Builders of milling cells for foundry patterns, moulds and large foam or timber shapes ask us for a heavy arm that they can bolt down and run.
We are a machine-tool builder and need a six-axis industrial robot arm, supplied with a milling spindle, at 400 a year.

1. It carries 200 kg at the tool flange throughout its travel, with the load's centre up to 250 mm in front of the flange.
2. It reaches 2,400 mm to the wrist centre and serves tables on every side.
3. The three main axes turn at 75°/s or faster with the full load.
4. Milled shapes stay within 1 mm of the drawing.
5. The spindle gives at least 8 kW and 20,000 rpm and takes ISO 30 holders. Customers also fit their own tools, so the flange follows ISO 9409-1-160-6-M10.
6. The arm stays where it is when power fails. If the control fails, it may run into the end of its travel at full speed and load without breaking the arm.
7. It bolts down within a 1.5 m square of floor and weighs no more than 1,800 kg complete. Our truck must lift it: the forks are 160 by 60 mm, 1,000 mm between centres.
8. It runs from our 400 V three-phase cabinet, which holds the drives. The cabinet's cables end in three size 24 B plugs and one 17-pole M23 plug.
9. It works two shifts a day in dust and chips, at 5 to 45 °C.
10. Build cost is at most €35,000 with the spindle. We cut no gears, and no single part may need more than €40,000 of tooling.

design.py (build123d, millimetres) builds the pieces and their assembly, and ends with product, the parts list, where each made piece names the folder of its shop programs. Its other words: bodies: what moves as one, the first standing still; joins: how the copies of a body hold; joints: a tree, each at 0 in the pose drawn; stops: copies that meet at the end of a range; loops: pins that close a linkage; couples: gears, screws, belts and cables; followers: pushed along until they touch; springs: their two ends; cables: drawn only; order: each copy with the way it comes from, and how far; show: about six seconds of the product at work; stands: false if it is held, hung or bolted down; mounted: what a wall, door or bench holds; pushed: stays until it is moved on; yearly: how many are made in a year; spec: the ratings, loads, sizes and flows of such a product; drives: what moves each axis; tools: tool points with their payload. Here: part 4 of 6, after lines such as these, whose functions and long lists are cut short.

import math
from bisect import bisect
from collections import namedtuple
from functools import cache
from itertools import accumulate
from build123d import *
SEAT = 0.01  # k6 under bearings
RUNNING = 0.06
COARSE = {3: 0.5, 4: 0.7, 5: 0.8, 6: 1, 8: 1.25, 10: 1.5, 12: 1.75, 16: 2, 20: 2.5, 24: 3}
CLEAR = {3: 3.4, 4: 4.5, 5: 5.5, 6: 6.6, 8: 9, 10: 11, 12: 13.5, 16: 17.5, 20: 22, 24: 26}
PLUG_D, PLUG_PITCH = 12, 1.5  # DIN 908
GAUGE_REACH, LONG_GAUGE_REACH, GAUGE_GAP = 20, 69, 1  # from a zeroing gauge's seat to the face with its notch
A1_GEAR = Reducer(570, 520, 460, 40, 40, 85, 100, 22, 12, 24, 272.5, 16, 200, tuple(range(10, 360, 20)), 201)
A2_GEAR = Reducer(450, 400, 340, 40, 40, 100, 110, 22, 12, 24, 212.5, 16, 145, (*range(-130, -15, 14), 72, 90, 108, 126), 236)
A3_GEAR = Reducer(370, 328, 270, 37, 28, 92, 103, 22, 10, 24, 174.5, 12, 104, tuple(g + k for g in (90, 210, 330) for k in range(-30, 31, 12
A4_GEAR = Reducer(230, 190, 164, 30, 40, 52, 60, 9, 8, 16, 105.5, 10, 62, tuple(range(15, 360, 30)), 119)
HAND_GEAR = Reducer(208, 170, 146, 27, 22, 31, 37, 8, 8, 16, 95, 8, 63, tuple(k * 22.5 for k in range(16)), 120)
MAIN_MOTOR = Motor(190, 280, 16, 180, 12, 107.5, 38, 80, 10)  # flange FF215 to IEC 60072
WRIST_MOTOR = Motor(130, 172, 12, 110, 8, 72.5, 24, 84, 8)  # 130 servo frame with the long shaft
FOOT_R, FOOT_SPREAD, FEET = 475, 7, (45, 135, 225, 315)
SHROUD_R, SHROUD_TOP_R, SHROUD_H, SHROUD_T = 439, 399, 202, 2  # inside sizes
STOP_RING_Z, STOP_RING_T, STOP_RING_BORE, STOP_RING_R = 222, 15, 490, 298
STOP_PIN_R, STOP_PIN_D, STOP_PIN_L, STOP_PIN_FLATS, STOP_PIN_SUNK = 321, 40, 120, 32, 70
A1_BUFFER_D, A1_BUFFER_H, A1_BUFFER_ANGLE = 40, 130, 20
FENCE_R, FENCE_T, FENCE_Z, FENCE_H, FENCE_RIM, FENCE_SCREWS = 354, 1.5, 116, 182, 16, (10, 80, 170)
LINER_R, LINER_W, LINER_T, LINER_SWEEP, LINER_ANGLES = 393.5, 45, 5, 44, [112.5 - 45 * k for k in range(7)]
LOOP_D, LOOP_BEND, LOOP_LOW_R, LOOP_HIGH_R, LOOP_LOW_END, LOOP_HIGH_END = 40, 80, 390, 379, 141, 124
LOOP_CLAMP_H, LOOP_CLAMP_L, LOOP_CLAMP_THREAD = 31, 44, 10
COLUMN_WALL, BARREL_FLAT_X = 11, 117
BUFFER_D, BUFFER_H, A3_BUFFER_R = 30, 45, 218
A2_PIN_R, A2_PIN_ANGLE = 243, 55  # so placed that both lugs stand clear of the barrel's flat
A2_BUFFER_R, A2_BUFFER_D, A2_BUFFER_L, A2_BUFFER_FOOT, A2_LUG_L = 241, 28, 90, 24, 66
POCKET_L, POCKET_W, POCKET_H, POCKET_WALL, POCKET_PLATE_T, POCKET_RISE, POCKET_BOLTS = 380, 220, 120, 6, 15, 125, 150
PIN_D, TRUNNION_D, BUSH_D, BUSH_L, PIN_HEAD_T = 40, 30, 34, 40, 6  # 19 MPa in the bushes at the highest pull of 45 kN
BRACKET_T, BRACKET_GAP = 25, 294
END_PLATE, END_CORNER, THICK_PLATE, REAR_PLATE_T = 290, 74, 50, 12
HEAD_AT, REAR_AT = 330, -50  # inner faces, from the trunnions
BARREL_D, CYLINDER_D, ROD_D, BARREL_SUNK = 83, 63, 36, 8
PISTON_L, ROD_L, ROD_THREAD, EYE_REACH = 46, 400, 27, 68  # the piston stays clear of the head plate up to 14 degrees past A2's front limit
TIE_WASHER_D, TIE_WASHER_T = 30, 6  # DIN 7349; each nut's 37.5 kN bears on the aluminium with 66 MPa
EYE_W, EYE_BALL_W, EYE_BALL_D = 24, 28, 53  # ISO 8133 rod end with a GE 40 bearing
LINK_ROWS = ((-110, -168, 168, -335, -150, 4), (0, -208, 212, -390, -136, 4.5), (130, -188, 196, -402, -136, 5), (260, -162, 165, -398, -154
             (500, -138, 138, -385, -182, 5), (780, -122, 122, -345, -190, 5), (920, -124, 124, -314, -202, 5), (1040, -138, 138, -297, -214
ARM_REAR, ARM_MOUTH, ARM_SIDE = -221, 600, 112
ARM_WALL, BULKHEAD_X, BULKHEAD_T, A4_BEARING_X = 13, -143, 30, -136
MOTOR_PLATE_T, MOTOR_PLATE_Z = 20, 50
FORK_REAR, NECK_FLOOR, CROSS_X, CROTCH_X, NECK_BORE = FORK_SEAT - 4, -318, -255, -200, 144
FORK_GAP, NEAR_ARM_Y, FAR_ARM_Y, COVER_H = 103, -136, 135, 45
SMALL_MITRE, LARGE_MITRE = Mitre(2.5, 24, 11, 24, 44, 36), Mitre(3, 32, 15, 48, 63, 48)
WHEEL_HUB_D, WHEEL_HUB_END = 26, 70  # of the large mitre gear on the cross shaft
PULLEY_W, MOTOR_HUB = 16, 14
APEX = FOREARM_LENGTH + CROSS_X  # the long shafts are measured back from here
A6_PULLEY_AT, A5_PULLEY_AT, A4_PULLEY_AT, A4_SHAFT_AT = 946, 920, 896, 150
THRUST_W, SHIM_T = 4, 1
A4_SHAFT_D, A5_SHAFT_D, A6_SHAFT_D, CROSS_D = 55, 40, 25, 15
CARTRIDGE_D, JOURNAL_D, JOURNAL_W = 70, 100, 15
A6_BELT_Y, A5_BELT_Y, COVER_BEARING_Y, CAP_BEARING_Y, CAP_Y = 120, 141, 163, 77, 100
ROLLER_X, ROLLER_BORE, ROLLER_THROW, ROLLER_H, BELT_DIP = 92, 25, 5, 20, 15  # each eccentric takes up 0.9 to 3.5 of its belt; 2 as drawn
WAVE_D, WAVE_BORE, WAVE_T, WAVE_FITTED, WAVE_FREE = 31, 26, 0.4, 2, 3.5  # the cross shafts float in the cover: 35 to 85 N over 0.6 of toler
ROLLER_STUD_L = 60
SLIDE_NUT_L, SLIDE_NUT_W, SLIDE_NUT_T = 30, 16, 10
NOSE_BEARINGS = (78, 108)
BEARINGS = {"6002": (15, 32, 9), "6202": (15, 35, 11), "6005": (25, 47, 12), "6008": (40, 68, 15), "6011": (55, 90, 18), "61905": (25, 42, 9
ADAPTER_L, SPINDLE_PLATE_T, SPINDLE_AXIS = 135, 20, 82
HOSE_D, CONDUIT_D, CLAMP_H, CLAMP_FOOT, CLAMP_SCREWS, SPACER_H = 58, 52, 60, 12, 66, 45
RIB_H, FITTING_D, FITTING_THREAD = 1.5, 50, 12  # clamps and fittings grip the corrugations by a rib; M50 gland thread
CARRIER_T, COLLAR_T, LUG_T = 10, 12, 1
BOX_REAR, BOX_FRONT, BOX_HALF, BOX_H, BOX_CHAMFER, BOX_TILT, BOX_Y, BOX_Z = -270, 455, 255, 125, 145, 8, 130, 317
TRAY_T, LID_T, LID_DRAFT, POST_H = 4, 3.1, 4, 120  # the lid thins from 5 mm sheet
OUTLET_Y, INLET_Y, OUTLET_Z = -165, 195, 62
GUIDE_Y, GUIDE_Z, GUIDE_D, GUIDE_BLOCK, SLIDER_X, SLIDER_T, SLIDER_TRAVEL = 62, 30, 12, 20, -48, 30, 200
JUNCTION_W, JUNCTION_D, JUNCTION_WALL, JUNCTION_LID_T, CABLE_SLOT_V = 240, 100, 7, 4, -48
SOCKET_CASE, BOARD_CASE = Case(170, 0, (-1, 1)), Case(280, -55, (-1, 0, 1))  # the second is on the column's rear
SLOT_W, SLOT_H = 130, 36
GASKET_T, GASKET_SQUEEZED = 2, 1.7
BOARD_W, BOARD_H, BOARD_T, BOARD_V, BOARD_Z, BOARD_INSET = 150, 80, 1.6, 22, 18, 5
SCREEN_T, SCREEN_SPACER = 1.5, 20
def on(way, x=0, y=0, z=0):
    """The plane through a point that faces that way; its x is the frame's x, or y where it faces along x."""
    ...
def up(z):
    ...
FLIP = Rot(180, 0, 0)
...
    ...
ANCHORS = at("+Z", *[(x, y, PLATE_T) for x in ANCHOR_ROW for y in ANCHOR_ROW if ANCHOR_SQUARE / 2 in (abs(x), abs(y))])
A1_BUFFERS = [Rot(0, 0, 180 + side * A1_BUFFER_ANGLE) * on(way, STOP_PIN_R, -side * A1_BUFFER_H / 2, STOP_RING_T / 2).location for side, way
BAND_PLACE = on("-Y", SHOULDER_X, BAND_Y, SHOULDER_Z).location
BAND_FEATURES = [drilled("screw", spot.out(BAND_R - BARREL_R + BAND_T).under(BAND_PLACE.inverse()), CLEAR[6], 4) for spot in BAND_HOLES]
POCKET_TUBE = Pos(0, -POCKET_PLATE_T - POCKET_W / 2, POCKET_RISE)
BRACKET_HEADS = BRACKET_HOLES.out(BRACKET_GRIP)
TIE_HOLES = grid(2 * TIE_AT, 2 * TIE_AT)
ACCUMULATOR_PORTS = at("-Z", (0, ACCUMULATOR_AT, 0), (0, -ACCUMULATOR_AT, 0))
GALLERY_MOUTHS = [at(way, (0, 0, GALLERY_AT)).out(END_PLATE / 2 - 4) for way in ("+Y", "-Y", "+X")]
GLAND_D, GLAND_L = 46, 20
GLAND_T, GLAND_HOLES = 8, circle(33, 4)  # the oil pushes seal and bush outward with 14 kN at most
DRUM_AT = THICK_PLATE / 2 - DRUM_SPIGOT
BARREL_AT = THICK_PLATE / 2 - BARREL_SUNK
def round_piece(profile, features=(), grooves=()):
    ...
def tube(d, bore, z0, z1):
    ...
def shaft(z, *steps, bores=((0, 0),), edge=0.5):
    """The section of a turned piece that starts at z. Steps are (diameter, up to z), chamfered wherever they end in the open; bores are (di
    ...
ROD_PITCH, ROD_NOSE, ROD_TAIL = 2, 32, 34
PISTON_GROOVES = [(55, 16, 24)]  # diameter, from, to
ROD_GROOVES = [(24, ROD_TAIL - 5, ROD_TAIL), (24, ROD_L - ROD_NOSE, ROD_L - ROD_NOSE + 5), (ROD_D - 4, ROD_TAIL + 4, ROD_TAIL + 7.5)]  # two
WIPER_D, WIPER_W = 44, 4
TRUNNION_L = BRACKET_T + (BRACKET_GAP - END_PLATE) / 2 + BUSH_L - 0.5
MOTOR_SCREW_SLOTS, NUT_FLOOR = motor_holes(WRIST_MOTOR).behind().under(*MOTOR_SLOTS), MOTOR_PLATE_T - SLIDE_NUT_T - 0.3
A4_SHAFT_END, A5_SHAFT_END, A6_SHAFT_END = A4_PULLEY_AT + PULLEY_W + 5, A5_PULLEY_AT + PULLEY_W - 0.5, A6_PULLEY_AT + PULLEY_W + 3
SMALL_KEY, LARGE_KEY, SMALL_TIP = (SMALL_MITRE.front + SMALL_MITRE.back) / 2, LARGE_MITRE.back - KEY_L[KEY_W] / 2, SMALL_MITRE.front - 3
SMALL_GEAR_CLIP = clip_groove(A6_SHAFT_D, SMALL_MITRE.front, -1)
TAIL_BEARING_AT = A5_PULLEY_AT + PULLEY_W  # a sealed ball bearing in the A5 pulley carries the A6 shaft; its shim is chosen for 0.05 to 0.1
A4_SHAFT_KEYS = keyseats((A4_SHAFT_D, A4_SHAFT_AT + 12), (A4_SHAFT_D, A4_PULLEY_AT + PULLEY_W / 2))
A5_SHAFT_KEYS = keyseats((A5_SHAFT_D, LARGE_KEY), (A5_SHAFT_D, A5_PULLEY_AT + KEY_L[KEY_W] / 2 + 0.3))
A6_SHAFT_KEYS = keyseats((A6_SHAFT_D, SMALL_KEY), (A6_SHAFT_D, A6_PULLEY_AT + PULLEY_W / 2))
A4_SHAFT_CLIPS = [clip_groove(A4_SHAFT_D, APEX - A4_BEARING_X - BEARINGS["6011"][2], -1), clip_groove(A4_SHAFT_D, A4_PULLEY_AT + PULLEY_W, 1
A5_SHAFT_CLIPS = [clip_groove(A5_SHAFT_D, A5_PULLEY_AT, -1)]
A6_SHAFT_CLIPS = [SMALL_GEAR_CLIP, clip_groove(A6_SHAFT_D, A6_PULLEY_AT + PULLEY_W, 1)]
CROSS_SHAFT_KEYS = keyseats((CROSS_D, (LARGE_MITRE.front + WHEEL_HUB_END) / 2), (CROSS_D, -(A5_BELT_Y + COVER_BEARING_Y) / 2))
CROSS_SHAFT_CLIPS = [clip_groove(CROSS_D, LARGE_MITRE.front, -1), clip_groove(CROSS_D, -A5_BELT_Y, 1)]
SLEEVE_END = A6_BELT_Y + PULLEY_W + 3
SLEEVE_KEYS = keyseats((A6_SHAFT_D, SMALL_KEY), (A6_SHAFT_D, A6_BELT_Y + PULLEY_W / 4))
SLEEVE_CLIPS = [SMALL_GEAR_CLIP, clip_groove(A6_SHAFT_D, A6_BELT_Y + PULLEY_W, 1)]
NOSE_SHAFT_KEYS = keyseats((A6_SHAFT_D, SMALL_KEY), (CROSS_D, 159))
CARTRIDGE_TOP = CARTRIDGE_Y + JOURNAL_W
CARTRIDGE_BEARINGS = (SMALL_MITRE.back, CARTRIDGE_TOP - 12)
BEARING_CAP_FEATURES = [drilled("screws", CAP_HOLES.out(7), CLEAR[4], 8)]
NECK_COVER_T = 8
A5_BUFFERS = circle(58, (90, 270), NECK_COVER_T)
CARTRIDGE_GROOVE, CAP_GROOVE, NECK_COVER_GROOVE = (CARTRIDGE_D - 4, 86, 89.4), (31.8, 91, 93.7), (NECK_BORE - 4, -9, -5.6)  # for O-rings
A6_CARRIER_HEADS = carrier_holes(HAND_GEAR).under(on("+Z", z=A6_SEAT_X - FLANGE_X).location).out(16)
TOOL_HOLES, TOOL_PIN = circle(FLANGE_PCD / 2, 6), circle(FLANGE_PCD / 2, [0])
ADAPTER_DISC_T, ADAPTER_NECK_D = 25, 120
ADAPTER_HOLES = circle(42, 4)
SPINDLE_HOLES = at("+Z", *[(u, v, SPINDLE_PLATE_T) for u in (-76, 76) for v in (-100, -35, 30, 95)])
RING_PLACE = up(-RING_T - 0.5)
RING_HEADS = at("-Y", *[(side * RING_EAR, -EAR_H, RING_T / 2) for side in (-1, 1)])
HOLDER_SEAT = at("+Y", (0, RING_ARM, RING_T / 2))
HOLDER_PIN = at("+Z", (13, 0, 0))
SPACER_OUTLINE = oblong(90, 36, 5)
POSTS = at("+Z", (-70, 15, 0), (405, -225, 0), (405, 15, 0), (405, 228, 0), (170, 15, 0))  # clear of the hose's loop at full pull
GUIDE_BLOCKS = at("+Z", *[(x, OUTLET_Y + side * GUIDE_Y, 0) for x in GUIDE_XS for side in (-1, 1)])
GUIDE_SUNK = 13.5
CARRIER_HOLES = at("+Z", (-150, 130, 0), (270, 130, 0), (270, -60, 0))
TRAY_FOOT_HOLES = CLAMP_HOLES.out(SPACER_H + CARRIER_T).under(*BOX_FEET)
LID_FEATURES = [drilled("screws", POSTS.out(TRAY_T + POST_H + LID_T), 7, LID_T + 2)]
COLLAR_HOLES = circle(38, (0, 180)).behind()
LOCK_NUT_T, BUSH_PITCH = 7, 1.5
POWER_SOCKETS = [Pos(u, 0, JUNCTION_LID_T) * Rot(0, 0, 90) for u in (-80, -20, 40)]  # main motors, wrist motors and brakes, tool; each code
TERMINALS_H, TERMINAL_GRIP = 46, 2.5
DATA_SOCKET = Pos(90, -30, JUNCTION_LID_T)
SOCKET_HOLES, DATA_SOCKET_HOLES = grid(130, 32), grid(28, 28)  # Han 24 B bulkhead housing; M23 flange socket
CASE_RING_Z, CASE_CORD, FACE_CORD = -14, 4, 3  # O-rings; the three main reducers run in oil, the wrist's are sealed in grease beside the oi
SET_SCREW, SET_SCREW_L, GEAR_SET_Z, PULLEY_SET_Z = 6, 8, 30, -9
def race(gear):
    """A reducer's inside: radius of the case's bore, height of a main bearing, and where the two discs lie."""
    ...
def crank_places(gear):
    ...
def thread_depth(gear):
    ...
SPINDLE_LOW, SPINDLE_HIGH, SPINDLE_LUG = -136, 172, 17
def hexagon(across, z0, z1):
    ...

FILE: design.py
@cache
def make_gauge_cartridge(reach):
    """Its spring holds the pin back; the dial gauge that is screwed on in place of its cap pushes it into the notch."""
    return round_piece(shaft(GAUGE_GAP - reach, (3, 4 - reach), (8, -11), (10, 0), (13, 6), (15, 20)))


def make_filler_cap():
    return round_piece(shaft(-10, (PLUG_D, 0), (20, 8), (23, 22)))


@cache
def make_port_fitting():
    """A burst disc or a breather."""
    with BuildPart() as part:
        turned(shaft(-10, (PLUG_D, 0), (14, 13)))
        hexagon(17, 0, 9)
    return part.part


def make_drain_elbow():
    with BuildPart() as part:
        turned(shaft(-10, (PLUG_D, 0), (18, 24)))
        disc(9, 0, 26, on("-X", z=15))
    return part.part


def make_drain_cock():
    with BuildPart() as part:
        turned(shaft(-60, (9, -10), (PLUG_D, 0), (16, 26)))
        hexagon(19, 0, 8)
    return part.part


@cache
def make_grease_nipple():
    with BuildPart() as part:
        turned(shaft(-8, (8, 0), (4.5, 7), (6.5, 11)))
        hexagon(9, 0, 3)
    return part.part


@cache
def make_slide_nut():
    with BuildPart() as part:
        prism(Plane.XY, oblong(SLIDE_NUT_L, SLIDE_NUT_W, 5.5), SLIDE_NUT_T)
        Hole(4)
    return part.part


@cache
def make_a1_buffer():
    return round_piece(shaft(-15, (8, 0), (A1_BUFFER_D, A1_BUFFER_H), edge=1))


@cache
def make_a2_buffer():
    """The pin meets its tube end on; its foot leans on the lug."""
    x = A2_BUFFER_HOLE.points[0][0]
    with BuildPart() as part:
        prism(Plane.XY, oblong(A2_BUFFER_FOOT, A2_BUFFER_D, 1, x), BUFFER_H)
        turned(shaft(-A2_BUFFER_L / 2, (A2_BUFFER_D - 1, x), edge=1), on("+X", z=BUFFER_H - A2_BUFFER_D / 2))
        with Locations((x, 0, BUFFER_H)):
            CounterBoreHole(CLEAR[10] / 2, 9, 12)
    return part.part


@cache
def make_buffer():
    return round_piece(shaft(0, (BUFFER_D, BUFFER_H), bores=[(CLEAR[10], 0), (18, BUFFER_H - 12)], edge=1))


@cache
def make_wrist_buffer():
    return round_piece(shaft(-10, (6, 0), (20, 14)))


@cache
def make_accumulator():
    return round_piece([(0, -11), (9, -11), (9, 0), (16, 0), (16, 18), (45, 18, 28), (45, 285, 36), (8, 285), (8, 370), (0, 370)])


def make_pressure_gauge():
    return round_piece(shaft(-10, (PLUG_D, 0), (18, 8), (40, 26)))


def make_rod_eye():
    with BuildPart() as part:
        disc(100, -EYE_W / 2, EYE_W / 2, on("+X"))
        disc(45, -EYE_REACH - ROD_NOSE, -40)
        turned(shaft(20, (9, 26), (4.5, 30), (6.5, 34)), on("-Y", z=-54))  # grease nipple
        Sphere((EYE_BALL_D + RUNNING) / 2, rotation=(0, 90, 0), mode=CUT)
        disc(ROD_THREAD, -EYE_REACH - ROD_NOSE, -EYE_REACH + 4, mode=CUT)
    return part.part


def make_rod_eye_ball():
    with BuildPart() as part:
        Sphere(EYE_BALL_D / 2)
        disc(2 * EYE_BALL_D, -EYE_BALL_W / 2, EYE_BALL_W / 2, mode=Mode.INTERSECT, hole=PIN_D)
    return part.part


@cache
def make_hose_clamp(hose):
    """Its rib closes in one of the corrugations; its hinged halves are drawn as one"""
    flank = [(hose / 2 - RIB_H, 1), (hose / 2, 1), (hose / 2, 8), (hose / 2 + 4, 21), (0, 21)]
    with BuildPart() as part:
        prism(Plane.XY, SPACER_OUTLINE, CLAMP_FOOT)
        prism(Plane.XY, oblong(36, 30), CLAMP_H - 20)
        turned(shaft(-20, (hose + 28, -12), (hose + 20, 12), (hose + 28, 20), edge=1.5), on("+X", z=CLAMP_H))
        prism(on("+Z", z=CLAMP_H + hose / 2 + 1), oblong(22, 20, 4), 22)
        turned([*((r, -x) for r, x in flank[::-1]), *flank], on("+X", z=CLAMP_H), CUT)
        with Locations(*CLAMP_HOLES.points):
            Hole(CLEAR[8] / 2)
    return part.part


@cache
def make_loop_clamp():
    """Its ribbed strap is drawn closed"""
    half, axis = LOOP_CLAMP_L / 2, on("+Y", z=LOOP_CLAMP_H)
    with BuildPart() as part:
        prism(Plane.XY, oblong(22, LOOP_CLAMP_L), LOOP_CLAMP_H / 2)
        disc(LOOP_D + 3, -half, half, axis)
        turned(shaft(-half, (LOOP_D, -1), (LOOP_D - 2 * RIB_H, 1), (LOOP_D, half), edge=0.1), axis, CUT)
        for p in LOOP_CLAMP_HOLES.points:
            disc(6, 0, LOOP_CLAMP_THREAD, on("+Z", *p), CUT)
    return part.part


def make_conduit_fitting():
    with BuildPart() as part:
        turned(shaft(-FITTING_THREAD, (FITTING_D, 0), (CONDUIT_D + 10, 42), bores=[(FITTING_D - 7, 0), (CONDUIT_D, 10), (CONDUIT_D - 2 * RIB_H, 30), (CONDUIT_D, 32)]))
        with BuildPart():
            hexagon(CONDUIT_D + 12, 0, 9)
            disc(FITTING_D, 0, 9, mode=CUT)
    return part.part


HOLDER_H, HOSE_END_L = 54, 136


def make_hose_holder():
    """Stands on the hose ring's arm; the hose runs along its y."""
    with BuildPart() as part:
        prism(on("-Y", y=24), [(-22, 0), (22, 0), (46, 28, 6), (46, 82, 6), (26, 100, 6), (-26, 100, 6), (-46, 82, 6), (-46, 28, 6)], 76)
        disc(HOSE_D + 12, -30, 60, on("-Y", z=HOLDER_H), CUT)
        turned([(0, 0), (5.5, 0), (5.5, 8), (9, 8), (9, 101), (0, 101)], mode=CUT)
        disc(6, 0, 9, on("+Z", *HOLDER_PIN.points[0]), CUT)
        for way, x in (("+X", 46), ("-X", -46)):  # its cast sides are pocketed between ribs
            with BuildSketch(on(way, x, -14, HOLDER_H + 1)):
                with GridLocations(35, 23, 2, 2):
                    RectangleRounded(29, 17, 3)
            extrude(amount=-4, mode=CUT)
    return part.part


def make_hose_end():
    return round_piece([(HOSE_D / 2 + 2, 10), (35, 10), (35, 52), (57, 52, 4), (57, 70, 3), (51, 70), (51, 77), (60, 77, 3), (60, 100, 6), (48, 108), (43, HOSE_END_L, 8), (HOSE_D / 2 + 2, HOSE_END_L)])


def make_hose_protector():
    return round_piece([(HOSE_D / 2, -16), (40, -16, 3), (48, 0, 14), (40, 16, 3), (HOSE_D / 2, 16)])


def make_hose_collar():
    """Its two halves close in one of the hose's corrugations; drawn as one ring"""
    return round_piece(tube(90, HOSE_D - 4, -COLLAR_T, 0), [drilled("screws", COLLAR_HOLES.out(COLLAR_T), CLEAR[5], COLLAR_T + 1)])


def make_hose_bush(hole, hose):
    return round_piece(shaft(-TRAY_T - LOCK_NUT_T, (hole, 0), (hole + 22, 14), (hole + 8, 40), bores=[(hose + 3, 0), (hose + 12, 14)]))


def make_lock_nut(d):
    with BuildPart() as part:
        hexagon(d + 12, 0, LOCK_NUT_T)
        disc(d, 0, LOCK_NUT_T, mode=CUT)
    return part.part


@cache
def make_post():
    return round_piece(shaft(0, (16, POST_H), bores=[(6, 0), (0, 18), (6, POST_H - 18)]))


@cache
def make_power_socket():
    with BuildPart() as part:
        prism(Plane.XY, oblong(140, 43, 4), 4)
        prism(Plane.XY, oblong(120, 43, 6), 29)
        prism(on("+Z", z=-18), oblong(108, 33, 3), 18)
        prism(on("+Z", z=12), oblong(110, 35, 3), 17, CUT)
        with Locations(*SOCKET_HOLES.points):
            Hole(CLEAR[4] / 2)
    return part.part


def make_data_socket():
    with BuildPart() as part:
        prism(Plane.XY, oblong(37, 37, 3), 4)
        turned(shaft(-14, (22, 0), (23, 26), bores=[(0, 0), (19, 10)]))
        with Locations(*DATA_SOCKET_HOLES.points):
            Hole(CLEAR[4] / 2)
    return part.part


def make_grommet(hole, bore, wall=COLUMN_WALL):
    return round_piece(shaft(-wall - 4, (hole + 5, -wall), (hole + 2, 0), (hole + 14, 4), bores=[(bore, 0)]))


def make_cable_entry(ways):
    """A split rubber insert that seals round the cables and grips them."""
    with BuildPart() as part:
        prism(Plane.XY, oblong(SLOT_W + 1, SLOT_H + 1, 11.5), JUNCTION_WALL + 1)
        for u, v, d in ways.values():
            with Locations((u, v)):
                Hole(d / 2)
    return part.part


@cache
def make_window_cap(d, head):
    return round_piece(shaft(-10, (BELT_WINDOW_D + 0.6, 0), (d, head), bores=[(BELT_WINDOW_D - 6, 0), (0, -1)]))


@cache
def make_flush_cap():
    return round_piece(shaft(-9, (DRIVER_HOLE_D + 0.6, 0), bores=[(DRIVER_HOLE_D - 5, 0), (0, -3)]))


@cache
def make_earth_lug():
    with BuildPart() as part:
        disc(11, 0, LUG_T)
        prism(Plane.XY, oblong(16, 5, 0, 8), LUG_T)
        disc(5, 8, 16, on("+X", z=2.6))
        Hole(3.2)
    return part.part


def make_terminal_strip():
    """Push-in terminals; both wires of a pole enter from the front."""
    with BuildPart() as part:
        prism(Plane.XY, oblong(196, 35, 2), TERMINAL_GRIP)
        prism(Plane.XY, oblong(160, 40, 2), TERMINALS_H)
        with BuildSketch(on("+Z", z=TERMINALS_H)):
            for middle, pitch, poles in ((34, 10.2, 9), (-46, 5.2, 13)):
                with Locations((middle, 0)), GridLocations(pitch, 30, poles, 2):
                    Circle(pitch / 3)
        extrude(amount=-10, mode=CUT)
        with Locations(*TERMINAL_HOLES.points):
            Hole(CLEAR[5] / 2)
    return part.part


DISTRIBUTOR_W, DISTRIBUTOR_L, DISTRIBUTOR_H = 70, 104, 80
DISTRIBUTOR_PORT = at("-Y", (0, -DISTRIBUTOR_L / 2, DISTRIBUTOR_H - 34))


def make_distributor():
    with BuildPart() as part:
        prism(Plane.XY, oblong(DISTRIBUTOR_W, DISTRIBUTOR_L, 6), DISTRIBUTOR_H)
        prism(Plane.XY, oblong(30, 142, 6), 5)
        disc(FITTING_D, -FITTING_THREAD - 2, 0, on("-Y", *DISTRIBUTOR_PORT.points[0]), CUT)
        with Locations(*DISTRIBUTOR_HOLES.points):
            Hole(CLEAR[6] / 2)
    return part.part


# ================================================================ Layout: where each copy sits, and on which body
PLACES, BODIES, SETS = {}, {}, {}
FRAMES = {"base": BASE, "column": COLUMN, "link arm": LINK, "forearm": ARM, "wrist": WRIST, "swing": SWING, "flange": FLANGE}


def lay(key, piece, body, *places):
    """Places copies of a piece on a body, and files their names under a key for joins and order."""
    for place in places:
        PLACES.setdefault(piece, []).append(place)
        name = f"{piece}-{len(PLACES[piece])}"
        BODIES.setdefault(body, []).append(name)
        SETS.setdefault(key or piece, []).append((name, place))


def lay_screws(key, body, frame, spots, d, length, kind="Screw"):
    lay(key, f"{kind} M{d}x{length}", body, *spots.places(frame))


def lay_bearing(key, name, place, inner_body, outer_body):
    lay(key, f"Bearing {name} inner ring", inner_body, place)
    lay(key, f"Bearing {name} outer ring", outer_body, place)


def lay_keys(key, body, frame, seats):
    for end, seat in zip(("first", "second"), seats):
        lay(f"{key} {end} key", f"Key {seat.d}", body, *seat.at.places(frame))


def lay_clips(key, body, frame, d, grooves):
    for end, (_, z, _) in zip(("second", "first"), grooves[::-1]):
        lay(f"{key} {end} clip", f"Circlip {d}", body, frame * up(z + 0.05))


def lay_o_ring(key, piece, body, frame, groove):
    lay(key, piece, body, frame * up(sum(groove[1:]) / 2))


def lay_reducer(axis, name, gear, case_body, case, carrier_body, carrier):
    _, bearing, low, high = race(gear)
    key = f"{axis} reducer"
    lay(key, f"{name} case", case_body, case)
    lay(key, f"{name} carrier", carrier_body, carrier)
    lay(key, f"{name} bearing", case_body, case * up(low - bearing - 2), case * up(high + 2))
    lay(key, f"{name} seal", case_body, case)
    lay(key, f"{name} first disc", carrier_body, carrier * up(low))
    lay(key, f"{name} second disc", carrier_body, carrier * up((low + high) / 2))
    lay(key, f"{name} crank", carrier_body, *[carrier * place for place in crank_places(gear)])
    lay(f"{axis} case O-ring", "Hand case O-ring" if gear is HAND_GEAR else f"{axis} case O-ring", case_body, case * up(CASE_RING_Z))


def lay_motor(axis, motor, body, place):
    name, key = "Main motor" if motor is MAIN_MOTOR else "Wrist motor", f"{axis} motor"
    for part in ("case", "winding", "brake", "resolver"):
        lay(key, f"{name} {part}", body, place)
    lay(key, f"{name} rotor", f"{axis} rotor", place)
    lay_screws(f"{axis} motor screws", body, place, motor_holes(motor).out(motor.flange), motor.screw, 35 if motor is MAIN_MOTOR else 30)


def lay_set_screw(axis, motor, place):
    lay(f"{axis} set screw", "Set screw M6x8", f"{axis} rotor", place * on("-X", -(motor.shaft_d + SEAT) / 2 - SET_SCREW_L).location)


def lay_earth(key, body, frame, spots):
    lay(f"{key} lug", "Earth lug", body, spots.places(frame)[0] * Rot(0, 0, -90))
    lay_screws(f"{key} earth screw", body, frame, spots.out(LUG_T), 6, 10)


def lay_junction_box(key, body, frame, case, box, gasket, lid, entry):
    lay(key, box, body, frame)
    lay_screws(f"{key} screws", body, frame, JUNCTION_HOLES.out(JUNCTION_WALL), 8, 20)
    lay(None, entry, body, *CABLE_SLOT.places(frame))
    lay_earth(key, body, frame, BOX_EARTH)
    lay(f"{key} gasket", gasket, body, frame * up(JUNCTION_D))
    lay(None, lid, body, frame * up(JUNCTION_D + GASKET_SQUEEZED))
    lay_screws(f"{key} lid screws", body, frame, lid_holes(case).out(JUNCTION_D + GASKET_SQUEEZED + JUNCTION_LID_T), 5, 16)


def lay_clamp(key, body, place, raised=0, piece="Hose clamp"):
    if raised:
        lay(f"{key} spacer", "Spacer block", body, place)
    lay(key, piece, body, place * up(raised))
    lay_screws(f"{key} screws", body, place, CLAMP_HOLES.out(raised + CLAMP_FOOT), 8, 25 + raised)


# Base
lay(None, "Floor plate", "base", FLOOR)
lay(None, "Anchor", "base", *ANCHORS.places(FLOOR))
lay("locating pins", "Pin 20x60", "base", *FOOT_PINS.out(2).places(FLOOR))
lay(None, "Base frame", "base", BASE)
for k, place in enumerate(FOOT_BOLTS.places(BASE)):
    lay(f"foot washers {FEET[k // 2]}", "Foot washer", "base", place)
    lay(f"foot bolts {FEET[k // 2]}", "Bolt M24x70", "base", place * up(4))
lay(None, "Shoulder screw", "base", *STOP_SCREWS.places(BASE))
lay(None, "Stop ring", "stop ring", BASE * up(STOP_RING_Z))
for k, place in enumerate(A1_BUFFERS):
    lay(f"A1 buffer {k}", "A1 buffer", "stop ring", BASE * up(STOP_RING_Z) * place)
for half, place in zip(("rear", "front"), SHROUD_PLACES):
    lay(f"{half} shroud", "Shroud", "base", BASE * place)
for k, spot in enumerate(SHROUD_HOLES):
    lay_screws(f"shroud screw {k}", "base", BASE, spot.out(SHROUD_T), 6, 12, "Button screw")
for k, place in enumerate(FENCE_PLACES):
    lay(f"fence {k}", "Loop fence", "base", BASE * place)
for k, spot in enumerate(FENCE_HOLES):
    lay_screws(f"fence screw {k}", "base", BASE, spot.out(FENCE_T), 6, 12, "Button screw")
lay(None, "Loop liner", "base", *[BASE * place for place in LINERS])
lay_screws("liner screws", "base", BASE, LINER_HOLES.out(LINER_T - 0.2).under(*LINERS), 5, 12, "Flat screw")
for body, place, heads, length in (("base", LOW_LOOP_CLAMP, LOW_CLAMP_HEADS, 20), ("column", HIGH_LOOP_CLAMP, HIGH_CLAMP_HEADS, 25)):
    lay(f"{body} loop clamp", "Loop clamp", body, FRAMES[body] * place)
    lay_screws(f"{body} loop clamp screws", body, FRAMES[body], heads, 6, length)

lay(None, "Zeroing post", "base", *ZERO_POST_SEAT.places(BASE))
lay(None, "Drain elbow", "base", *A1_DRAIN.places(BASE))
lay(None, "Drain cock", "base", *A1_DRAIN_OUTLET.places(BASE))
lay_junction_box("socket box", "base", SOCKET_BOX, SOCKET_CASE, "Junction box", "Lid gasket", "Socket lid", "Socket box entry")
SOCKET_LID = SOCKET_BOX * up(JUNCTION_D + GASKET_SQUEEZED)
for socket, place in zip(("Power socket", "Wrist socket", "Tool socket"), POWER_SOCKETS):
    lay("Power socket", socket, "base", SOCKET_LID * place)
lay(None, "Data socket", "base", SOCKET_LID * DATA_SOCKET)
for holes in (SOCKET_HOLES.under(*POWER_SOCKETS), DATA_SOCKET_HOLES.under(DATA_SOCKET)):
    lay_screws("socket screws", "base", SOCKET_LID, holes.out(4), 4, 8)

# Main axes: reducer, its screws, motor, input gear and seal
for axis, gear, case_body, case, carrier_body, carrier, heads, motor, lengths in (
        ("A1", A1_GEAR, "column", COLUMN * A1_PLACE, "base", BASE * A1_PLACE, A1_CARRIER_HEADS, COLUMN * A1_MOTOR, (60, 50)),
        ("A2", A2_GEAR, "column", COLUMN * A2_CASE, "link arm", LINK * A2_CARRIER, A2_CARRIER_HEADS, COLUMN * A2_MOTOR, (60, 55)),
        ("A3", A3_GEAR, "forearm", ARM * A3_CASE, "link arm", LINK * A3_CARRIER, A3_CARRIER_HEADS, ARM * A3_MOTOR, (45, 40))):
    lay_reducer(axis, f"{axis} reducer", gear, case_body, case, carrier_body, carrier)
    lay_screws(f"{axis} case screws", case_body, case, case_holes(gear).out(gear.flange), gear.screw, lengths[0])
    lay_screws(f"{axis} carrier screws", carrier_body, FRAMES[carrier_body], heads, gear.out_screw, lengths[1])
    lay_motor(axis, MAIN_MOTOR, case_body, motor)
    lay(None, f"{axis} input gear", f"{axis} rotor", motor)
    lay_set_screw(axis, MAIN_MOTOR, motor * up(GEAR_SET_Z))
    lay(None, f"{axis} carrier O-ring", carrier_body, carrier * up(gear.carrier - 1.15))
lay("A1 seal", "Hub seal", "column", COLUMN * A1_MOTOR * up(9))
lay("A2 seal", "Hub seal", "column", COLUMN * A2_MOTOR * up(9))
lay("A3 seal", "Stem seal", "forearm", ARM * A3_CASE * up(-51))

# Column
lay(None, "Column", "column", COLUMN)
lay("stop pin", "Stop pin", "column", *A1_STOP.out(-STOP_PIN_SUNK).places(COLUMN))
lay("A1 filler", "Oil plug", "column", *A1_FILL.places(COLUMN))
lay("A2 plugs", "Oil plug", "column", *A2_PLUGS.places(COLUMN))
lay("A1 gauge", "Gauge cartridge", "column", *A1_GAUGE.places(COLUMN))
lay("A2 buffers", "A2 buffer", "column", *[COLUMN * place for place in A2_BUFFERS])
lay_screws("A2 buffer screws", "column", COLUMN, A2_BUFFER_HOLE.out(BUFFER_H - 12).under(*A2_BUFFERS), 10, 45)
lay(None, "Shoulder band", "column", COLUMN * BAND_PLACE)
for k, hole in enumerate(BAND_FEATURES):
    lay_screws(f"band screw {k}", "column", COLUMN * BAND_PLACE, hole.at, 6, 12, "Button screw")
for k, place in enumerate(POCKETS):
    lay(f"pocket plate {k}", "Pocket plate", "column", COLUMN * place * on("-Y").location)
    lay(f"pocket tube {k}", "Fork pocket", "column", COLUMN * place * POCKET_TUBE)
    lay_screws(f"pocket bolts {k}", "column", COLUMN * place, POCKET_HOLES.out(POCKET_PLATE_T), 20, 45, "Bolt")
lay_junction_box("board box", "column", BOARD_BOX, BOARD_CASE, "Board box", "Board gasket", "Board lid", "Board box entry")
lay(None, "Terminal strip", "column", BOARD_BOX * TERMINALS)
lay_screws("terminal screws", "column", BOARD_BOX * TERMINALS, TERMINAL_HOLES.out(TERMINAL_GRIP), 5, 10)
lay(None, "Hose grommet", "column", COLUMN * on("+Y", *HOSE_MOUTH).location)
lay(None, "Grommet", "column", COLUMN * on("-Y", *A1_LEAD_MOUTH).location)
lay(None, "Neck grommet", "column", COLUMN * on("-Y", *CONDUIT_MOUTH).location)
lay(None, "Resolver board", "column", BOARD_BOX * BOARD_PLACE)
lay(None, "Screen spacer", "column", *BOARD_HOLES.out(BOARD_T).places(BOARD_BOX * BOARD_PLACE))
lay(None, "Board screen", "column", BOARD_BOX * BOARD_PLACE * up(BOARD_T + SCREEN_SPACER))
lay_screws("board screws", "column", BOARD_BOX * BOARD_PLACE, BOARD_HOLES.out(BOARD_T + SCREEN_SPACER + SCREEN_T), 3, 30)
for k, place in enumerate((*SKIRT_CLAMPS, DECK_CLAMP)):
    lay_clamp(f"column clamp {k}", "column", COLUMN * place, piece="Conduit clamp" if place is DECK_CLAMP else "Hose clamp")

# Counterbalance
for k, (place, face) in enumerate(zip(BRACKETS, (up(BRACKET_T), FLIP))):
    lay(f"bracket {k}", "Trunnion bracket", "column", COLUMN * place)
    lay("bracket dowels", "Pin 12x40", "column", *BRACKET_PINS.out(-20).places(COLUMN * place))
    lay(f"trunnion bush {k}", "Trunnion bush", "balancer", COLUMN * place * face * up(-TRUNNION_L - 0.5))
    lay(f"trunnion pin {k}", "Trunnion pin", "column", COLUMN * place * face)
    lay("dust rings", "Trunnion O-ring", "column", COLUMN * place * face * up(-BRACKET_T - (BRACKET_GAP - END_PLATE) / 4))
    lay(f"nipple {k}", "Grease nipple", "column", COLUMN * place * face * up(PIN_HEAD_T))
    lay_screws(f"trunnion screws {k}", "column", COLUMN * place * face, TRUNNION_PIN_HOLES.out(PIN_HEAD_T), 6, 16, "Button screw")
    lay_screws("bracket screws", "column", COLUMN * place, BRACKET_HEADS, 12, 45)
HEAD_PLATE = BALANCER * up(HEAD_AT)
TIE_L = 470
lay(None, "Trunnion plate", "balancer", BALANCER * up(-THICK_PLATE / 2))
lay(None, "Head plate", "balancer", HEAD_PLATE)
lay(None, "Rear plate", "balancer", BALANCER * up(REAR_AT - REAR_PLATE_T))
lay(None, "Front cover", "balancer", BALANCER * up(DRUM_AT))
lay(None, "Rear cover", "balancer", BALANCER * up(REAR_AT))
lay(None, "Cylinder barrel", "balancer", BALANCER * up(BARREL_AT))
lay(None, "Barrel O-ring", "balancer", HEAD_PLATE * up(BARREL_SUNK + 1.15))
lay(None, "Rod seal", "balancer", HEAD_PLATE * up(THICK_PLATE - GLAND_L))
lay(None, "Rod bush", "balancer", HEAD_PLATE * up(THICK_PLATE - 13))
lay(None, "Gland plate", "balancer", HEAD_PLATE * up(THICK_PLATE))
lay(None, "Rod wiper", "balancer", HEAD_PLATE * up(THICK_PLATE + GLAND_T - WIPER_W))
lay_screws("gland screws", "balancer", HEAD_PLATE, GLAND_HOLES.out(THICK_PLATE + GLAND_T), 6, 20)
lay(None, "Accumulator", "balancer", *ACCUMULATOR_PORTS.places(HEAD_PLATE))
lay("valve caps", "Window cap", "balancer", *ACCUMULATOR_PORTS.out(REAR_PLATE_T - REAR_AT).places(BALANCER))
lay(None, "Breather", "balancer", *CENTRE.behind(THICK_PLATE / 2).places(BALANCER))
for k, mouth in enumerate(GALLERY_MOUTHS):
    lay(f"gallery {k}", ("Oil plug", "Burst disc", "Pressure gauge")[k], "balancer", *mouth.places(HEAD_PLATE))
lay(None, "Tie rod", "balancer", *TIE_HOLES.out(HEAD_AT + THICK_PLATE + 13).places(BALANCER))
lay("front nuts", "Nut M12", "balancer", *TIE_HOLES.out(THICK_PLATE).places(HEAD_PLATE))
lay(None, "Tie rod washer", "balancer", *TIE_HOLES.behind(DRUM_AT).places(BALANCER))
lay("cylinder nuts", "Nut M12", "balancer", *TIE_HOLES.behind(DRUM_AT + TIE_WASHER_T).places(BALANCER))
lay("rear nuts", "Nut M12", "balancer", *TIE_HOLES.behind(REAR_PLATE_T - REAR_AT).places(BALANCER))
lay(None, "Piston rod", "rod", ROD)
lay(None, "Piston", "rod", ROD)
lay_o_ring(None, "Rod O-ring", "rod", ROD, ROD_GROOVES[2])
lay(None, "Piston seal", "rod", ROD * up(PISTON_GROOVES[0][1] + 0.8))
lay(None, "Rod eye", "rod", BALANCER * up(CRANK.length))
lay("Rod eye", "Rod eye ball", "link arm", BALANCER * up(CRANK.length) * on("+X").location)

# Link arm
lay(None, "Link arm", "link arm", LINK)
lay("A2 stop pin", "Stop pin", "link arm", A2_STOP.out(-STOP_PIN_SUNK).places(LINK)[0] * Rot(0, 0, -A2_PIN_ANGLE))
lay(None, "Crank pin", "link arm", *CRANK_FACE.places(LINK))
lay(None, "Eye spacer", "link arm", *EYE_SEAT.places(LINK))
lay_screws("crank pin screw", "link arm", LINK, CRANK_FACE, 12, 140)
lay_earth("link", "link arm", LINK, LINK_EARTH)
lay("A2 gauge", "Long gauge cartridge", "link arm", *A2_GAUGE.places(LINK))
lay(None, "Conduit plate", "link arm", LINK * CONDUIT_PLATE)
lay(None, "Plate grommet", "link arm", *CONDUIT_PLATE_EYE.out(CONDUIT_PLATE_T).places(LINK * CONDUIT_PLATE))
lay(None, "Conduit sleeve", "link arm", LINK * HEAD_MOUTH.location * up(38))
lay(None, "Flush cap", "link arm", *DRIVER_HOLES.out(DRIVER_HOLES.points[0][1] - LINK_ROWS[2][3]).places(LINK))
lay_screws("conduit plate screws", "link arm", LINK * CONDUIT_PLATE, CONDUIT_PLATE_HOLES.out(CONDUIT_PLATE_T), 6, 20)
lay("A3 plug", "Oil plug", "link arm", *A3_PLUG.places(LINK))
for k, place in enumerate(LINK_PADS):
    lay_clamp(f"link clamp {k}", "link arm", LINK * place, k * SPACER_H)

# Forearm
lay(None, "Forearm", "forearm", ARM)
lay("A3 buffers", "Buffer", "forearm", *A3_BUFFERS.places(ARM))
lay_screws("A3 buffer screws", "forearm", ARM, A3_BUFFERS.out(BUFFER_H - 12), 10, 50)
lay("A3 gauge", "Gauge cartridge", "forearm", *A3_GAUGE.places(ARM))
lay("A4 gauge", "Long gauge cartridge", "forearm", *A4_GAUGE.places(ARM))
lay("A3 filler", "Oil plug", "forearm", *A3_FILL.places(ARM))
lay("A3 drain", "Oil plug", "forearm", *A3_DRAIN.places(ARM))
lay(None, "Expander plug", "forearm", *WELL_TOOLING.out(-11).places(ARM))
lay("far caps", "Window cap", "forearm", *FAR_WINDOWS.places(ARM))
lay(None, "Window cap", "forearm", *BELT_WINDOW.places(ARM))
lay_earth("forearm", "forearm", ARM, ARM_EARTH)
lay(None, "Motor plate", "forearm", ARM * MOTOR_PLATE)
lay("motor plate dowels", "Pin 6x18", "forearm", *MOTOR_PLATE_PINS.out(-7).places(ARM * MOTOR_PLATE))
lay_screws("motor plate screws", "forearm", ARM * MOTOR_PLATE, MOTOR_PLATE_HOLES, 8, 40)
lay(None, "Distributor", "forearm", ARM * DISTRIBUTOR)
lay_screws("distributor screws", "forearm", ARM * DISTRIBUTOR, DISTRIBUTOR_HOLES.out(5), 6, 16)
lay(None, "Conduit fitting", "forearm", *DISTRIBUTOR_PORT.places(ARM * DISTRIBUTOR))
for k, place in enumerate(ARM_CLAMPS):
    lay_clamp(f"arm clamp {k}", "forearm", ARM * place, piece=("Conduit clamp", "Hose clamp")[k])

# Wrist drive train: each shaft's z runs from a mitre pair's apex toward its gear's hub, and its keys lie on +x
LONG = WRIST * on("-X", CROSS_X).location
A5_CROSS = WRIST * on("-Y", CROSS_X).location * Rot(0, 0, 180 / LARGE_MITRE.teeth)
A6_CROSS = WRIST * NECK_CARTRIDGE * Rot(0, 0, 180 / SMALL_MITRE.teeth)
A5_INPUT = WRIST * on("-Y").location
A6_IDLER = SWING * on("+Y").location * Rot(0, 0, 180 / SMALL_MITRE.teeth)
A6_INPUT = SWING * on("+X").location
MOTOR_FACE_AT = APEX - ARM_REAR + MOTOR_PLATE_T
for axis, motor, z, pulley_at in (("A4", A4_MOTOR, A4_MOTOR_Z, A4_PULLEY_AT), ("A5", A5_MOTOR, A5_MOTOR_Z, A5_PULLEY_AT), ("A6", A6_MOTOR, A6_MOTOR_Z, A6_PULLEY_AT)):
    plane = ARM * motor * up(MOTOR_FACE_AT - pulley_at - PULLEY_W)
    lay_motor(axis, WRIST_MOTOR, "forearm", ARM * motor)
    lay(None, "Slide nut", "forearm", *motor_holes(WRIST_MOTOR).behind(NUT_FLOOR).places(ARM * motor))
    lay(f"{axis} motor pulley", "Motor pulley", f"{axis} rotor", plane)
    lay_set_screw(axis, WRIST_MOTOR, plane * up(PULLEY_SET_Z))
    lay(None, f"{axis} pulley", f"{axis} shaft", LONG * up(pulley_at))
    lay(None, f"{axis} belt", "forearm", plane * Rot(0, 0, -math.copysign(90, z)))
for axis, d, seats, grooves in (("A4", A4_SHAFT_D, A4_SHAFT_KEYS, A4_SHAFT_CLIPS), ("A5", A5_SHAFT_D, A5_SHAFT_KEYS, A5_SHAFT_CLIPS), ("A6", A6_SHAFT_D, A6_SHAFT_KEYS, A6_SHAFT_CLIPS)):
    lay(None, f"{axis} shaft", f"{axis} shaft", LONG)
    lay_keys(f"{axis} shaft", f"{axis} shaft", LONG, seats)
    lay_clips(f"{axis} shaft", f"{axis} shaft", LONG, d, grooves)
lay_bearing("A4 shaft bearing", "6011", ARM * on("+X", A4_BEARING_X).location, "A4 shaft", "forearm")
lay("bulkhead clip", "Circlip 90", "forearm", ARM * on("-X", A4_BEARING_X - 0.05).location)
lay_bearing("A5 shaft bearing", "6008", LONG * up(LARGE_MITRE.back), "A5 shaft", "wrist")
lay("A4 needle", "Needle bearing 40", "A4 shaft", LONG * up(A4_SHAFT_END - 21))
lay("front needle", "Needle bearing 25", "A5 shaft", LONG * up(LARGE_MITRE.front + 1))
lay(None, "A6 shaft seal", "A5 shaft", LONG * up(LARGE_MITRE.front + 18))
lay(None, "A5 shaft seal", "wrist", LONG * up(LARGE_MITRE.back + BEARINGS["6008"][2] + 1))
lay(None, "Core plug", "A6 shaft", LONG * up(SMALL_TIP + 1))
lay("front thrust", "Thrust bearing", "A6 shaft", LONG * up(SMALL_MITRE.back))
lay_bearing("tail bearing", "61905", LONG * up(TAIL_BEARING_AT), "A6 shaft", "A5 shaft")
lay(None, "Tail shim", "A6 shaft", LONG * up(A6_PULLEY_AT - SHIM_T))
lay("A5 pinion", "Large mitre gear 40", "A5 shaft", LONG)
lay("A5 wheel", "Large mitre gear 15", "A5 cross shaft", A5_CROSS)
lay("A6 pinion", "Small mitre gear", "A6 shaft", LONG)
for body, frame, grooves in (("A5 cross shaft", A5_CROSS, CROSS_SHAFT_CLIPS), ("A5 input", A5_INPUT, CROSS_SHAFT_CLIPS[1:])):
    lay(body, "Cross shaft", body, frame)
    lay_keys(body, body, frame, CROSS_SHAFT_KEYS)
    lay_clips(body, body, frame, CROSS_D, grooves)
    lay("A5 cross pulleys", "Cross pulley 15", body, frame * up(-A5_BELT_Y - PULLEY_W))
    lay_bearing(f"{body} bearing", "6002", frame * FLIP * up(COVER_BEARING_Y), body, "wrist")
lay_bearing("cap bearing", "6202", A5_CROSS * up(CAP_BEARING_Y), "A5 cross shaft", "wrist")
lay(None, "Shim ring", "A5 cross shaft", A5_CROSS * up(WHEEL_HUB_END))
lay(None, "Bearing cap", "wrist", WRIST * CAP_PLACE)
lay_o_ring(None, "Cap O-ring", "wrist", WRIST * CAP_PLACE, CAP_GROOVE)
lay_screws("cap screws", "wrist", WRIST * CAP_PLACE, BEARING_CAP_FEATURES[0].at, 4, 12, "Button screw")
for body, frame, host, seat in (("A6 cross sleeve", A6_CROSS, "wrist", WRIST * NECK_CARTRIDGE), ("A6 idler", A6_IDLER, "swing", SWING * on("+Y").location)):
    lay(body, "Sleeve", body, frame)
    lay_keys(body, body, frame, SLEEVE_KEYS)
    lay(f"{body} gear", "Small mitre gear", body, frame)
    lay("A6 cross pulleys", "Cross pulley 25", body, frame * up(A6_BELT_Y))
    lay_clips(body, body, frame, A6_SHAFT_D, SLEEVE_CLIPS)
    lay(f"{body} inner seal", "Cross shaft seal", body, frame * up(SLEEVE_END - 3))
    lay(f"{body} seal", "Sleeve seal", host, seat * up(CARTRIDGE_BEARINGS[1] - 8))
    lay_o_ring(f"{body} O-ring", "Cartridge O-ring", host, seat, CARTRIDGE_GROOVE)
    lay(f"{body} cartridge", "Cartridge", host, seat)
    lay_screws(f"{body} screws", host, seat, CARTRIDGE_HOLES.out(JOURNAL_W), 6, 30)
    for k, y in enumerate(CARTRIDGE_BEARINGS):
        lay_bearing(f"{body} bearing {k}", "6005", frame * up(y), body, host)
for axis, place, roller, raised in (("A6", up(A6_BELT_Y), ROLLERS[0], 0), ("A5", Pos(-CROSS_X, 0, A5_BELT_Y + PULLEY_W) * Rot(0, 180, 0), ROLLERS[1], A5_BELT_Y - A6_BELT_Y)):
    seat = WRIST * NECK_CARTRIDGE * roller * up(raised)
    lay(f"{axis} cross belt", "Cross belt", "wrist", WRIST * NECK_CARTRIDGE * place)
    lay(f"{axis} roller", "Roller eccentric", "wrist", seat)
    lay(f"{axis} roller", "Tension roller", f"{axis} roller", seat * up(2.1))
lay_screws("A6 roller screw", "wrist", SETS["A6 roller"][0][1], ROLLER_SCREW.out(ROLLER_H), 8, 30)
lay(None, "Roller stud", "wrist", *ROLLER_SCREW.out(ROLLER_STUD_L - 10).places(WRIST * NECK_CARTRIDGE * ROLLERS[1]))
lay("A5 roller nut", "Nut M8", "wrist", *ROLLER_SCREW.out(ROLLER_H).places(SETS["A5 roller"][0][1]))
lay(None, "Roller spacer", "wrist", *ROLLER_SCREW.places(WRIST * NECK_CARTRIDGE * ROLLERS[1]))
lay(None, "Nose shaft", "A6 input", A6_INPUT)
lay_keys("Nose shaft", "A6 input", A6_INPUT, NOSE_SHAFT_KEYS)
lay("nose gear", "Small mitre gear", "A6 input", A6_INPUT)
lay(None, "Nose spacer", "A6 input", A6_INPUT * up(SMALL_MITRE.back))
lay_clips("Nose shaft", "A6 input", A6_INPUT, A6_SHAFT_D, [SMALL_GEAR_CLIP])
lay("nose bore clip", "Circlip 47", "swing", A6_INPUT * up(NOSE_CLIP_X + 0.05))
for k, x in enumerate(NOSE_BEARINGS):
    lay_bearing(f"nose bearing {k}", "6005", A6_INPUT * up(x), "A6 input", "swing")
lay(None, "Nose seal", "swing", A6_INPUT * up(NOSE_BEARINGS[1] + 14))

# Wrist
lay_reducer("A4", "A4 reducer", A4_GEAR, "forearm", ARM * A4_CASE, "wrist", WRIST * A4_CARRIER)
lay("A4 reducer", "A4 reducer eccentric", "A4 shaft", WRIST * A4_CARRIER)
for ring in ("inner", "outer"):
    lay("A4 carrier O-ring", f"A4 {ring} O-ring", "wrist", WRIST * A4_CARRIER * up(A4_GEAR.carrier - 1.15))
lay_screws("A4 case screws", "forearm", ARM * A4_CASE, case_holes(A4_GEAR).out(A4_GEAR.flange), 8, 55)
lay_screws("A4 carrier screws", "wrist", WRIST, A4_CARRIER_HEADS, 10, 40)
lay_reducer("A5", "Hand reducer", HAND_GEAR, "swing", SWING * A5_PLACE, "wrist", WRIST * A5_PLACE)
lay("A5 reducer", "Hand reducer eccentric", "A5 input", WRIST * A5_PLACE)
lay_reducer("A6", "Hand reducer", HAND_GEAR, "swing", SWING * A6_CASE, "flange", FLANGE * A6_CARRIER)
lay("A6 reducer", "Hand reducer eccentric", "A6 input", SWING * A6_CASE)
for axis, place in (("A5", A5_PLACE), ("A6", A6_CASE)):
    lay_screws(f"{axis} case screws", "swing", SWING * place, case_holes(HAND_GEAR).out(HAND_GEAR.flange), 8, 40)
lay_screws("A5 carrier screws", "wrist", WRIST, A5_CARRIER_HEADS, 8, 40)
lay_screws("A6 carrier screws", "flange", TOOL, A6_CARRIER_HEADS, 8, 30)
lay(None, "Wrist fork", "wrist", WRIST)
lay("A5 gauge", "Gauge cartridge", "wrist", *A5_GAUGE.places(WRIST))
lay(None, "Centring plug", "wrist", WRIST * on("-Y", y=NEAR_ARM_Y).location)
lay(None, "Filler cap", "wrist", *NECK_FILL.places(WRIST))
lay("neck drain", "Oil plug", "wrist", *NECK_DRAIN.places(WRIST))
lay_o_ring(None, "Neck O-ring", "wrist", WRIST * NECK_COVER, NECK_COVER_GROOVE)
lay(None, "Neck cover", "wrist", WRIST * NECK_COVER)

lay_screws("neck cover screws", "wrist", WRIST * NECK_COVER, NECK_COVER_HOLES.out(NECK_COVER_T), 5, 20)
lay(None, "Wrist buffer", "wrist", *A5_BUFFERS.places(WRIST * NECK_COVER))
lay(None, "Belt cover", "wrist", WRIST * BELT_CASE.location)
lay("cover plug", "Painted plug", "wrist", *COVER_PLUG.places(WRIST * BELT_CASE.location))
lay(None, "Cover cap", "wrist", *COVER_WINDOW.places(WRIST * BELT_CASE.location))
lay(None, "Wave washer", "wrist", *COVER_BEARINGS.out(-BEARINGS["6002"][2] - WAVE_FITTED).places(WRIST * BELT_CASE.location))
lay("belt cover dowels", "Pin 6x18", "wrist", *COVER_PINS.out(-11).places(WRIST * BELT_CASE.location))
lay_screws("belt cover screws", "wrist", WRIST * BELT_CASE.location, COVER_HOLES.out(COVER_GRIP), 6, 30)
lay(None, "Swing housing", "swing", SWING)
lay_bearing("pitch bearing", "61820", WRIST * on("+Y", y=CARTRIDGE_TOP - BEARINGS["61820"][2]).location, "swing", "wrist")
lay("A6 gauge", "Gauge cartridge", "swing", *A6_GAUGE.places(SWING))
for key, plugs in zip(("swing filler", "swing drain", "nose plugs"), (*SWING_PLUGS, NOSE_PLUGS)):
    lay(key, "Painted plug", "swing", *plugs.places(SWING))

# Flange and spindle
HOLDER = TOOL * RING_PLACE * on("+Y", *HOLDER_SEAT.points[0]).location
lay(None, "Tool flange", "flange", TOOL)
lay("tool pin", "Pin 10x22", "flange", *TOOL_PIN.out(-11).places(TOOL))
lay(None, "Hose ring arm", "flange", TOOL * RING_PLACE)
lay(None, "Hose ring cap", "flange", TOOL * RING_PLACE)
lay_screws("ring screws", "flange", TOOL * RING_PLACE, RING_HEADS, 8, 35)
lay(None, "Hose holder", "flange", HOLDER)
lay("holder dowel", "Pin 6x18", "flange", *HOLDER_PIN.out(-10).places(HOLDER))
lay_screws("holder screw", "flange", HOLDER, CENTRE.out(8), 10, 25)
lay(None, "Hose end", "flange", HOLDER * on("-Y", z=HOLDER_H).location)
lay(None, "Adapter hub", "flange", TOOL)
lay_screws("tool screws", "flange", TOOL, TOOL_HOLES.out(ADAPTER_DISC_T), 10, 40)
lay(None, "Spindle plate", "flange", TOOL * up(ADAPTER_L))
lay_screws("spindle plate screws", "flange", TOOL, ADAPTER_HOLES.out(ADAPTER_L + 9), 10, 25)
lay("spindle", "Spindle body", "flange", SPINDLE)
lay("spindle", "Spindle cap", "flange", SPINDLE)
lay("spindle", "Spindle vent", "flange", SPINDLE)
lay("spindle", "Spindle shaft", "spindle shaft", SPINDLE)
lay(None, "Tool holder", "spindle shaft", SPINDLE)
lay_screws("spindle screws", "flange", TOOL, SPINDLE_HOLES.out(ADAPTER_L + SPINDLE_LUG), 8, 30)

# Retractor
for foot in BOX_FEET:
    lay("retractor feet", "Spacer block", "forearm", RETRACTOR * foot)
lay(None, "Retractor carrier", "forearm", RETRACTOR * up(-CARRIER_T))
lay(None, "Retractor tray", "forearm", RETRACTOR)
lay_screws("carrier screws", "forearm", RETRACTOR, CARRIER_HOLES.out(TRAY_T), 6, 12, "Button screw")
lay_screws("tray screws", "forearm", RETRACTOR, TRAY_FOOT_HOLES.out(TRAY_T), 8, 75)
lay(None, "Post", "forearm", *POSTS.out(TRAY_T).places(RETRACTOR))
lay_screws("post screws", "forearm", RETRACTOR, POSTS.behind(), 6, 16)
for x, y, _ in GUIDE_BLOCKS.points:
    lay("rear blocks" if x < SLIDER_X else "front blocks", "Guide block", "forearm", RETRACTOR * on("+X", x, y, GUIDE_Z).location * Rot(0, 180 * (x > SLIDER_X), 0) * up(-GUIDE_BLOCK / 2))
lay(None, "Guide rod", "forearm", *[place * up(GUIDE_BLOCK - GUIDE_SUNK) for _, place in SETS["rear blocks"]])
lay_screws("guide screws", "forearm", RETRACTOR, GUIDE_BLOCKS.behind(), 6, 16)
SLIDER = RETRACTOR * on("+X", SLIDER_X, OUTLET_Y, OUTLET_Z).location
lay(None, "Hose slider", "slider", SLIDER)
lay(None, "Hose collar", "slider", SLIDER)
lay_screws("collar screws", "slider", SLIDER, COLLAR_HOLES.out(COLLAR_T), 5, 25)
lay(None, "Hose spring", "forearm", SLIDER * up(SLIDER_T))
for end, y in (("Outlet", OUTLET_Y), ("Inlet", INLET_Y)):
    lay(None, f"{end} bush", "forearm", RETRACTOR * on("+X", BOX_FRONT, y, OUTLET_Z).location)
    lay(None, f"{end} nut", "forearm", RETRACTOR * on("-X", BOX_FRONT - TRAY_T, y, OUTLET_Z).location)
lay(None, "Retractor lid", "forearm", RETRACTOR)
lay("lid washers", "Washer M6", "forearm", *LID_FEATURES[0].at.places(RETRACTOR))
lay_screws("retractor lid screws", "forearm", RETRACTOR, LID_FEATURES[0].at.out(1.6), 6, 16, "Button screw")
PROTECTOR = Plane((708, -228, 82), z_dir=(0.58, -0.1, -0.8))
lay(None, "Hose protector", "protector", ARM * PROTECTOR.location)


# ================================================================ Pieces
ORANGE, BLACK, GREY = "#e06a22 paint", "#17181a paint", "#6f7780 paint"
IRON, CAST_ALLOY, ALLOY, MILD, SHAFTING = "ductile iron", "aluminium A356", "aluminium 6061-T6", "mild steel S235", "steel C45"
MADE = {
    "Floor plate": (MILD, "#8d8f88 paint"), "Base frame": (IRON, ORANGE), "Shroud": ("steel DC01", BLACK), "Stop ring": ("structural steel S355", "blackened steel"),
    "Junction box": (CAST_ALLOY, BLACK), "Socket lid": (MILD, BLACK), "Board lid": (MILD, BLACK), "Resolver board": ("FR4", "green plastic"),
    "Column": (IRON, ORANGE), "Shoulder band": ("steel DC01", BLACK), "Fork pocket": ("structural steel S355", GREY), "Pocket plate": ("structural steel S355", GREY),
    "Stop pin": ("alloy steel 42CrMo4", "blackened steel"), "Gland plate": (MILD, "blackened steel"), "Retractor carrier": (ALLOY, BLACK),
    "Trunnion bracket": ("structural steel S355", ORANGE), "Trunnion pin": (SHAFTING, "blackened steel"), "Crank pin": ("alloy steel 42CrMo4", "blackened steel"),
    "Trunnion plate": (ALLOY, BLACK), "Head plate": (ALLOY, BLACK), "Rear plate": (ALLOY, BLACK), "Front cover": ("HDPE", "black plastic"), "Rear cover": ("HDPE", "black plastic"),
    "Cylinder barrel": ("structural steel S355", "steel"), "Piston": ("cast iron", "cast iron"), "Piston rod": ("alloy steel 42CrMo4", "chrome"),
    "Link arm": (IRON, ORANGE), "Forearm": (CAST_ALLOY, ORANGE), "Motor plate": (ALLOY, ORANGE),
    "A4 shaft": (SHAFTING, "steel"), "A5 shaft": (SHAFTING, "steel"), "A6 shaft": (SHAFTING, "steel"), "Cross shaft": (SHAFTING, "steel"), "Sleeve": (SHAFTING, "steel"),
    "Nose shaft": (SHAFTING, "steel"),
    "Wrist fork": (IRON, ORANGE), "Belt cover": (CAST_ALLOY, ORANGE), "Swing housing": (IRON, ORANGE), "Cartridge": (SHAFTING, "steel"),
    "Neck cover": (ALLOY, ORANGE), "Bearing cap": (ALLOY, BLACK), "Tool flange": (SHAFTING, "blackened steel"),
    "Adapter hub": (ALLOY, BLACK), "Spindle plate": (ALLOY, BLACK), "Hose ring arm": (ALLOY, "aluminium"), "Hose ring cap": (ALLOY, "aluminium"),
    "Spacer block": (ALLOY, BLACK), "Retractor tray": ("aluminium 5052-H32", BLACK), "Retractor lid": ("ABS", "black plastic"),
    "Hose slider": ("acetal (POM)", "white plastic"), "Guide block": (ALLOY, "aluminium"), "Hose spring": ("spring steel", "steel"),
    "Zeroing post": (SHAFTING, "blackened steel"), "Centring plug": (SHAFTING, ORANGE), "Conduit plate": ("acetal (POM)", "black plastic"),
    "Lid gasket": ("rubber NBR", "black rubber"), "Board screen": ("aluminium 5052-H32", "aluminium"),
    "Board box": (CAST_ALLOY, BLACK), "Board gasket": ("rubber NBR", "black rubber"), "Loop fence": ("steel DC01", "zinc steel"), "Loop liner": ("acetal (POM)", "black plastic")}


def thread(male, d, start, end, pitch=None):
    return {"male": male, "d": d, "pitch": pitch or COARSE[d], "from": list(start), "to": list(end)}


def axial_thread(male, d, z0, z1, pitch=None):
    return thread(male, d, (0, 0, z0), (0, 0, z1), pitch)


def set_screw_thread(motor, z):
    return [thread(False, SET_SCREW, (-motor.shaft_d / 2, 0, z), (-motor.shaft_d / 2 - SET_SCREW_L, 0, z))]


def bought(name, grams, finish="steel", material=SHAFTING, **more):
    return {"bought": name, "grams": round(grams, 1) if grams < 10 else round(grams), "finish": finish, "material": material, **more}


def rubber(name, grams):
    return bought(name, grams, "black rubber", "rubber NBR")


def reducer_pieces(name, gear, kg, rating, drive):
    unit = f"cycloidal reducer {gear.flange_d} mm, {rating} Nm, {gear.ratio}:1, with main bearings and seals"
    holes = carrier_holes(gear)
    threads = [thread(False, gear.out_screw, a, b) for a, b in zip(holes.points, holes.out(-thread_depth(gear)).points)]
    return {f"{name} case": bought(unit, 300 * kg, ORANGE), f"{name} carrier": bought(unit, 400 * kg, threads=threads),
            f"{name} first disc": bought(unit, 80 * kg), f"{name} second disc": bought(unit, 80 * kg),
            f"{name} bearing": bought(unit, 0.04 * race(gear)[0] * race(gear)[1] ** 2, "chrome", "bearing steel 100Cr6"), f"{name} seal": rubber(unit, kg),
            drive: bought(unit, 12 * kg + 150, threads=set_screw_thread(MAIN_MOTOR, GEAR_SET_Z) if crank_places(gear) else []),
            **({f"{name} crank": bought(unit, 19 * kg, "blackened steel")} if crank_places(gear) else {})}


def motor_pieces(name, kg, rating):
    unit = f"AC servo motor 400 V {rating}, with 24 V brake, resolver and thermistor"
    return {f"{name} case": bought(unit, 420 * kg, BLACK, CAST_ALLOY), f"{name} winding": bought(unit, 270 * kg, "copper", "copper"), f"{name} rotor": bought(unit, 195 * kg),
            f"{name} brake": bought(unit, 85 * kg, "blackened steel"), f"{name} resolver": bought(unit, 30 * kg, "brass")}


PIECES = {name: {"folder": name.lower().replace(" ", "_"), "material": material, "finish": finish} for name, (material, finish) in MADE.items()}
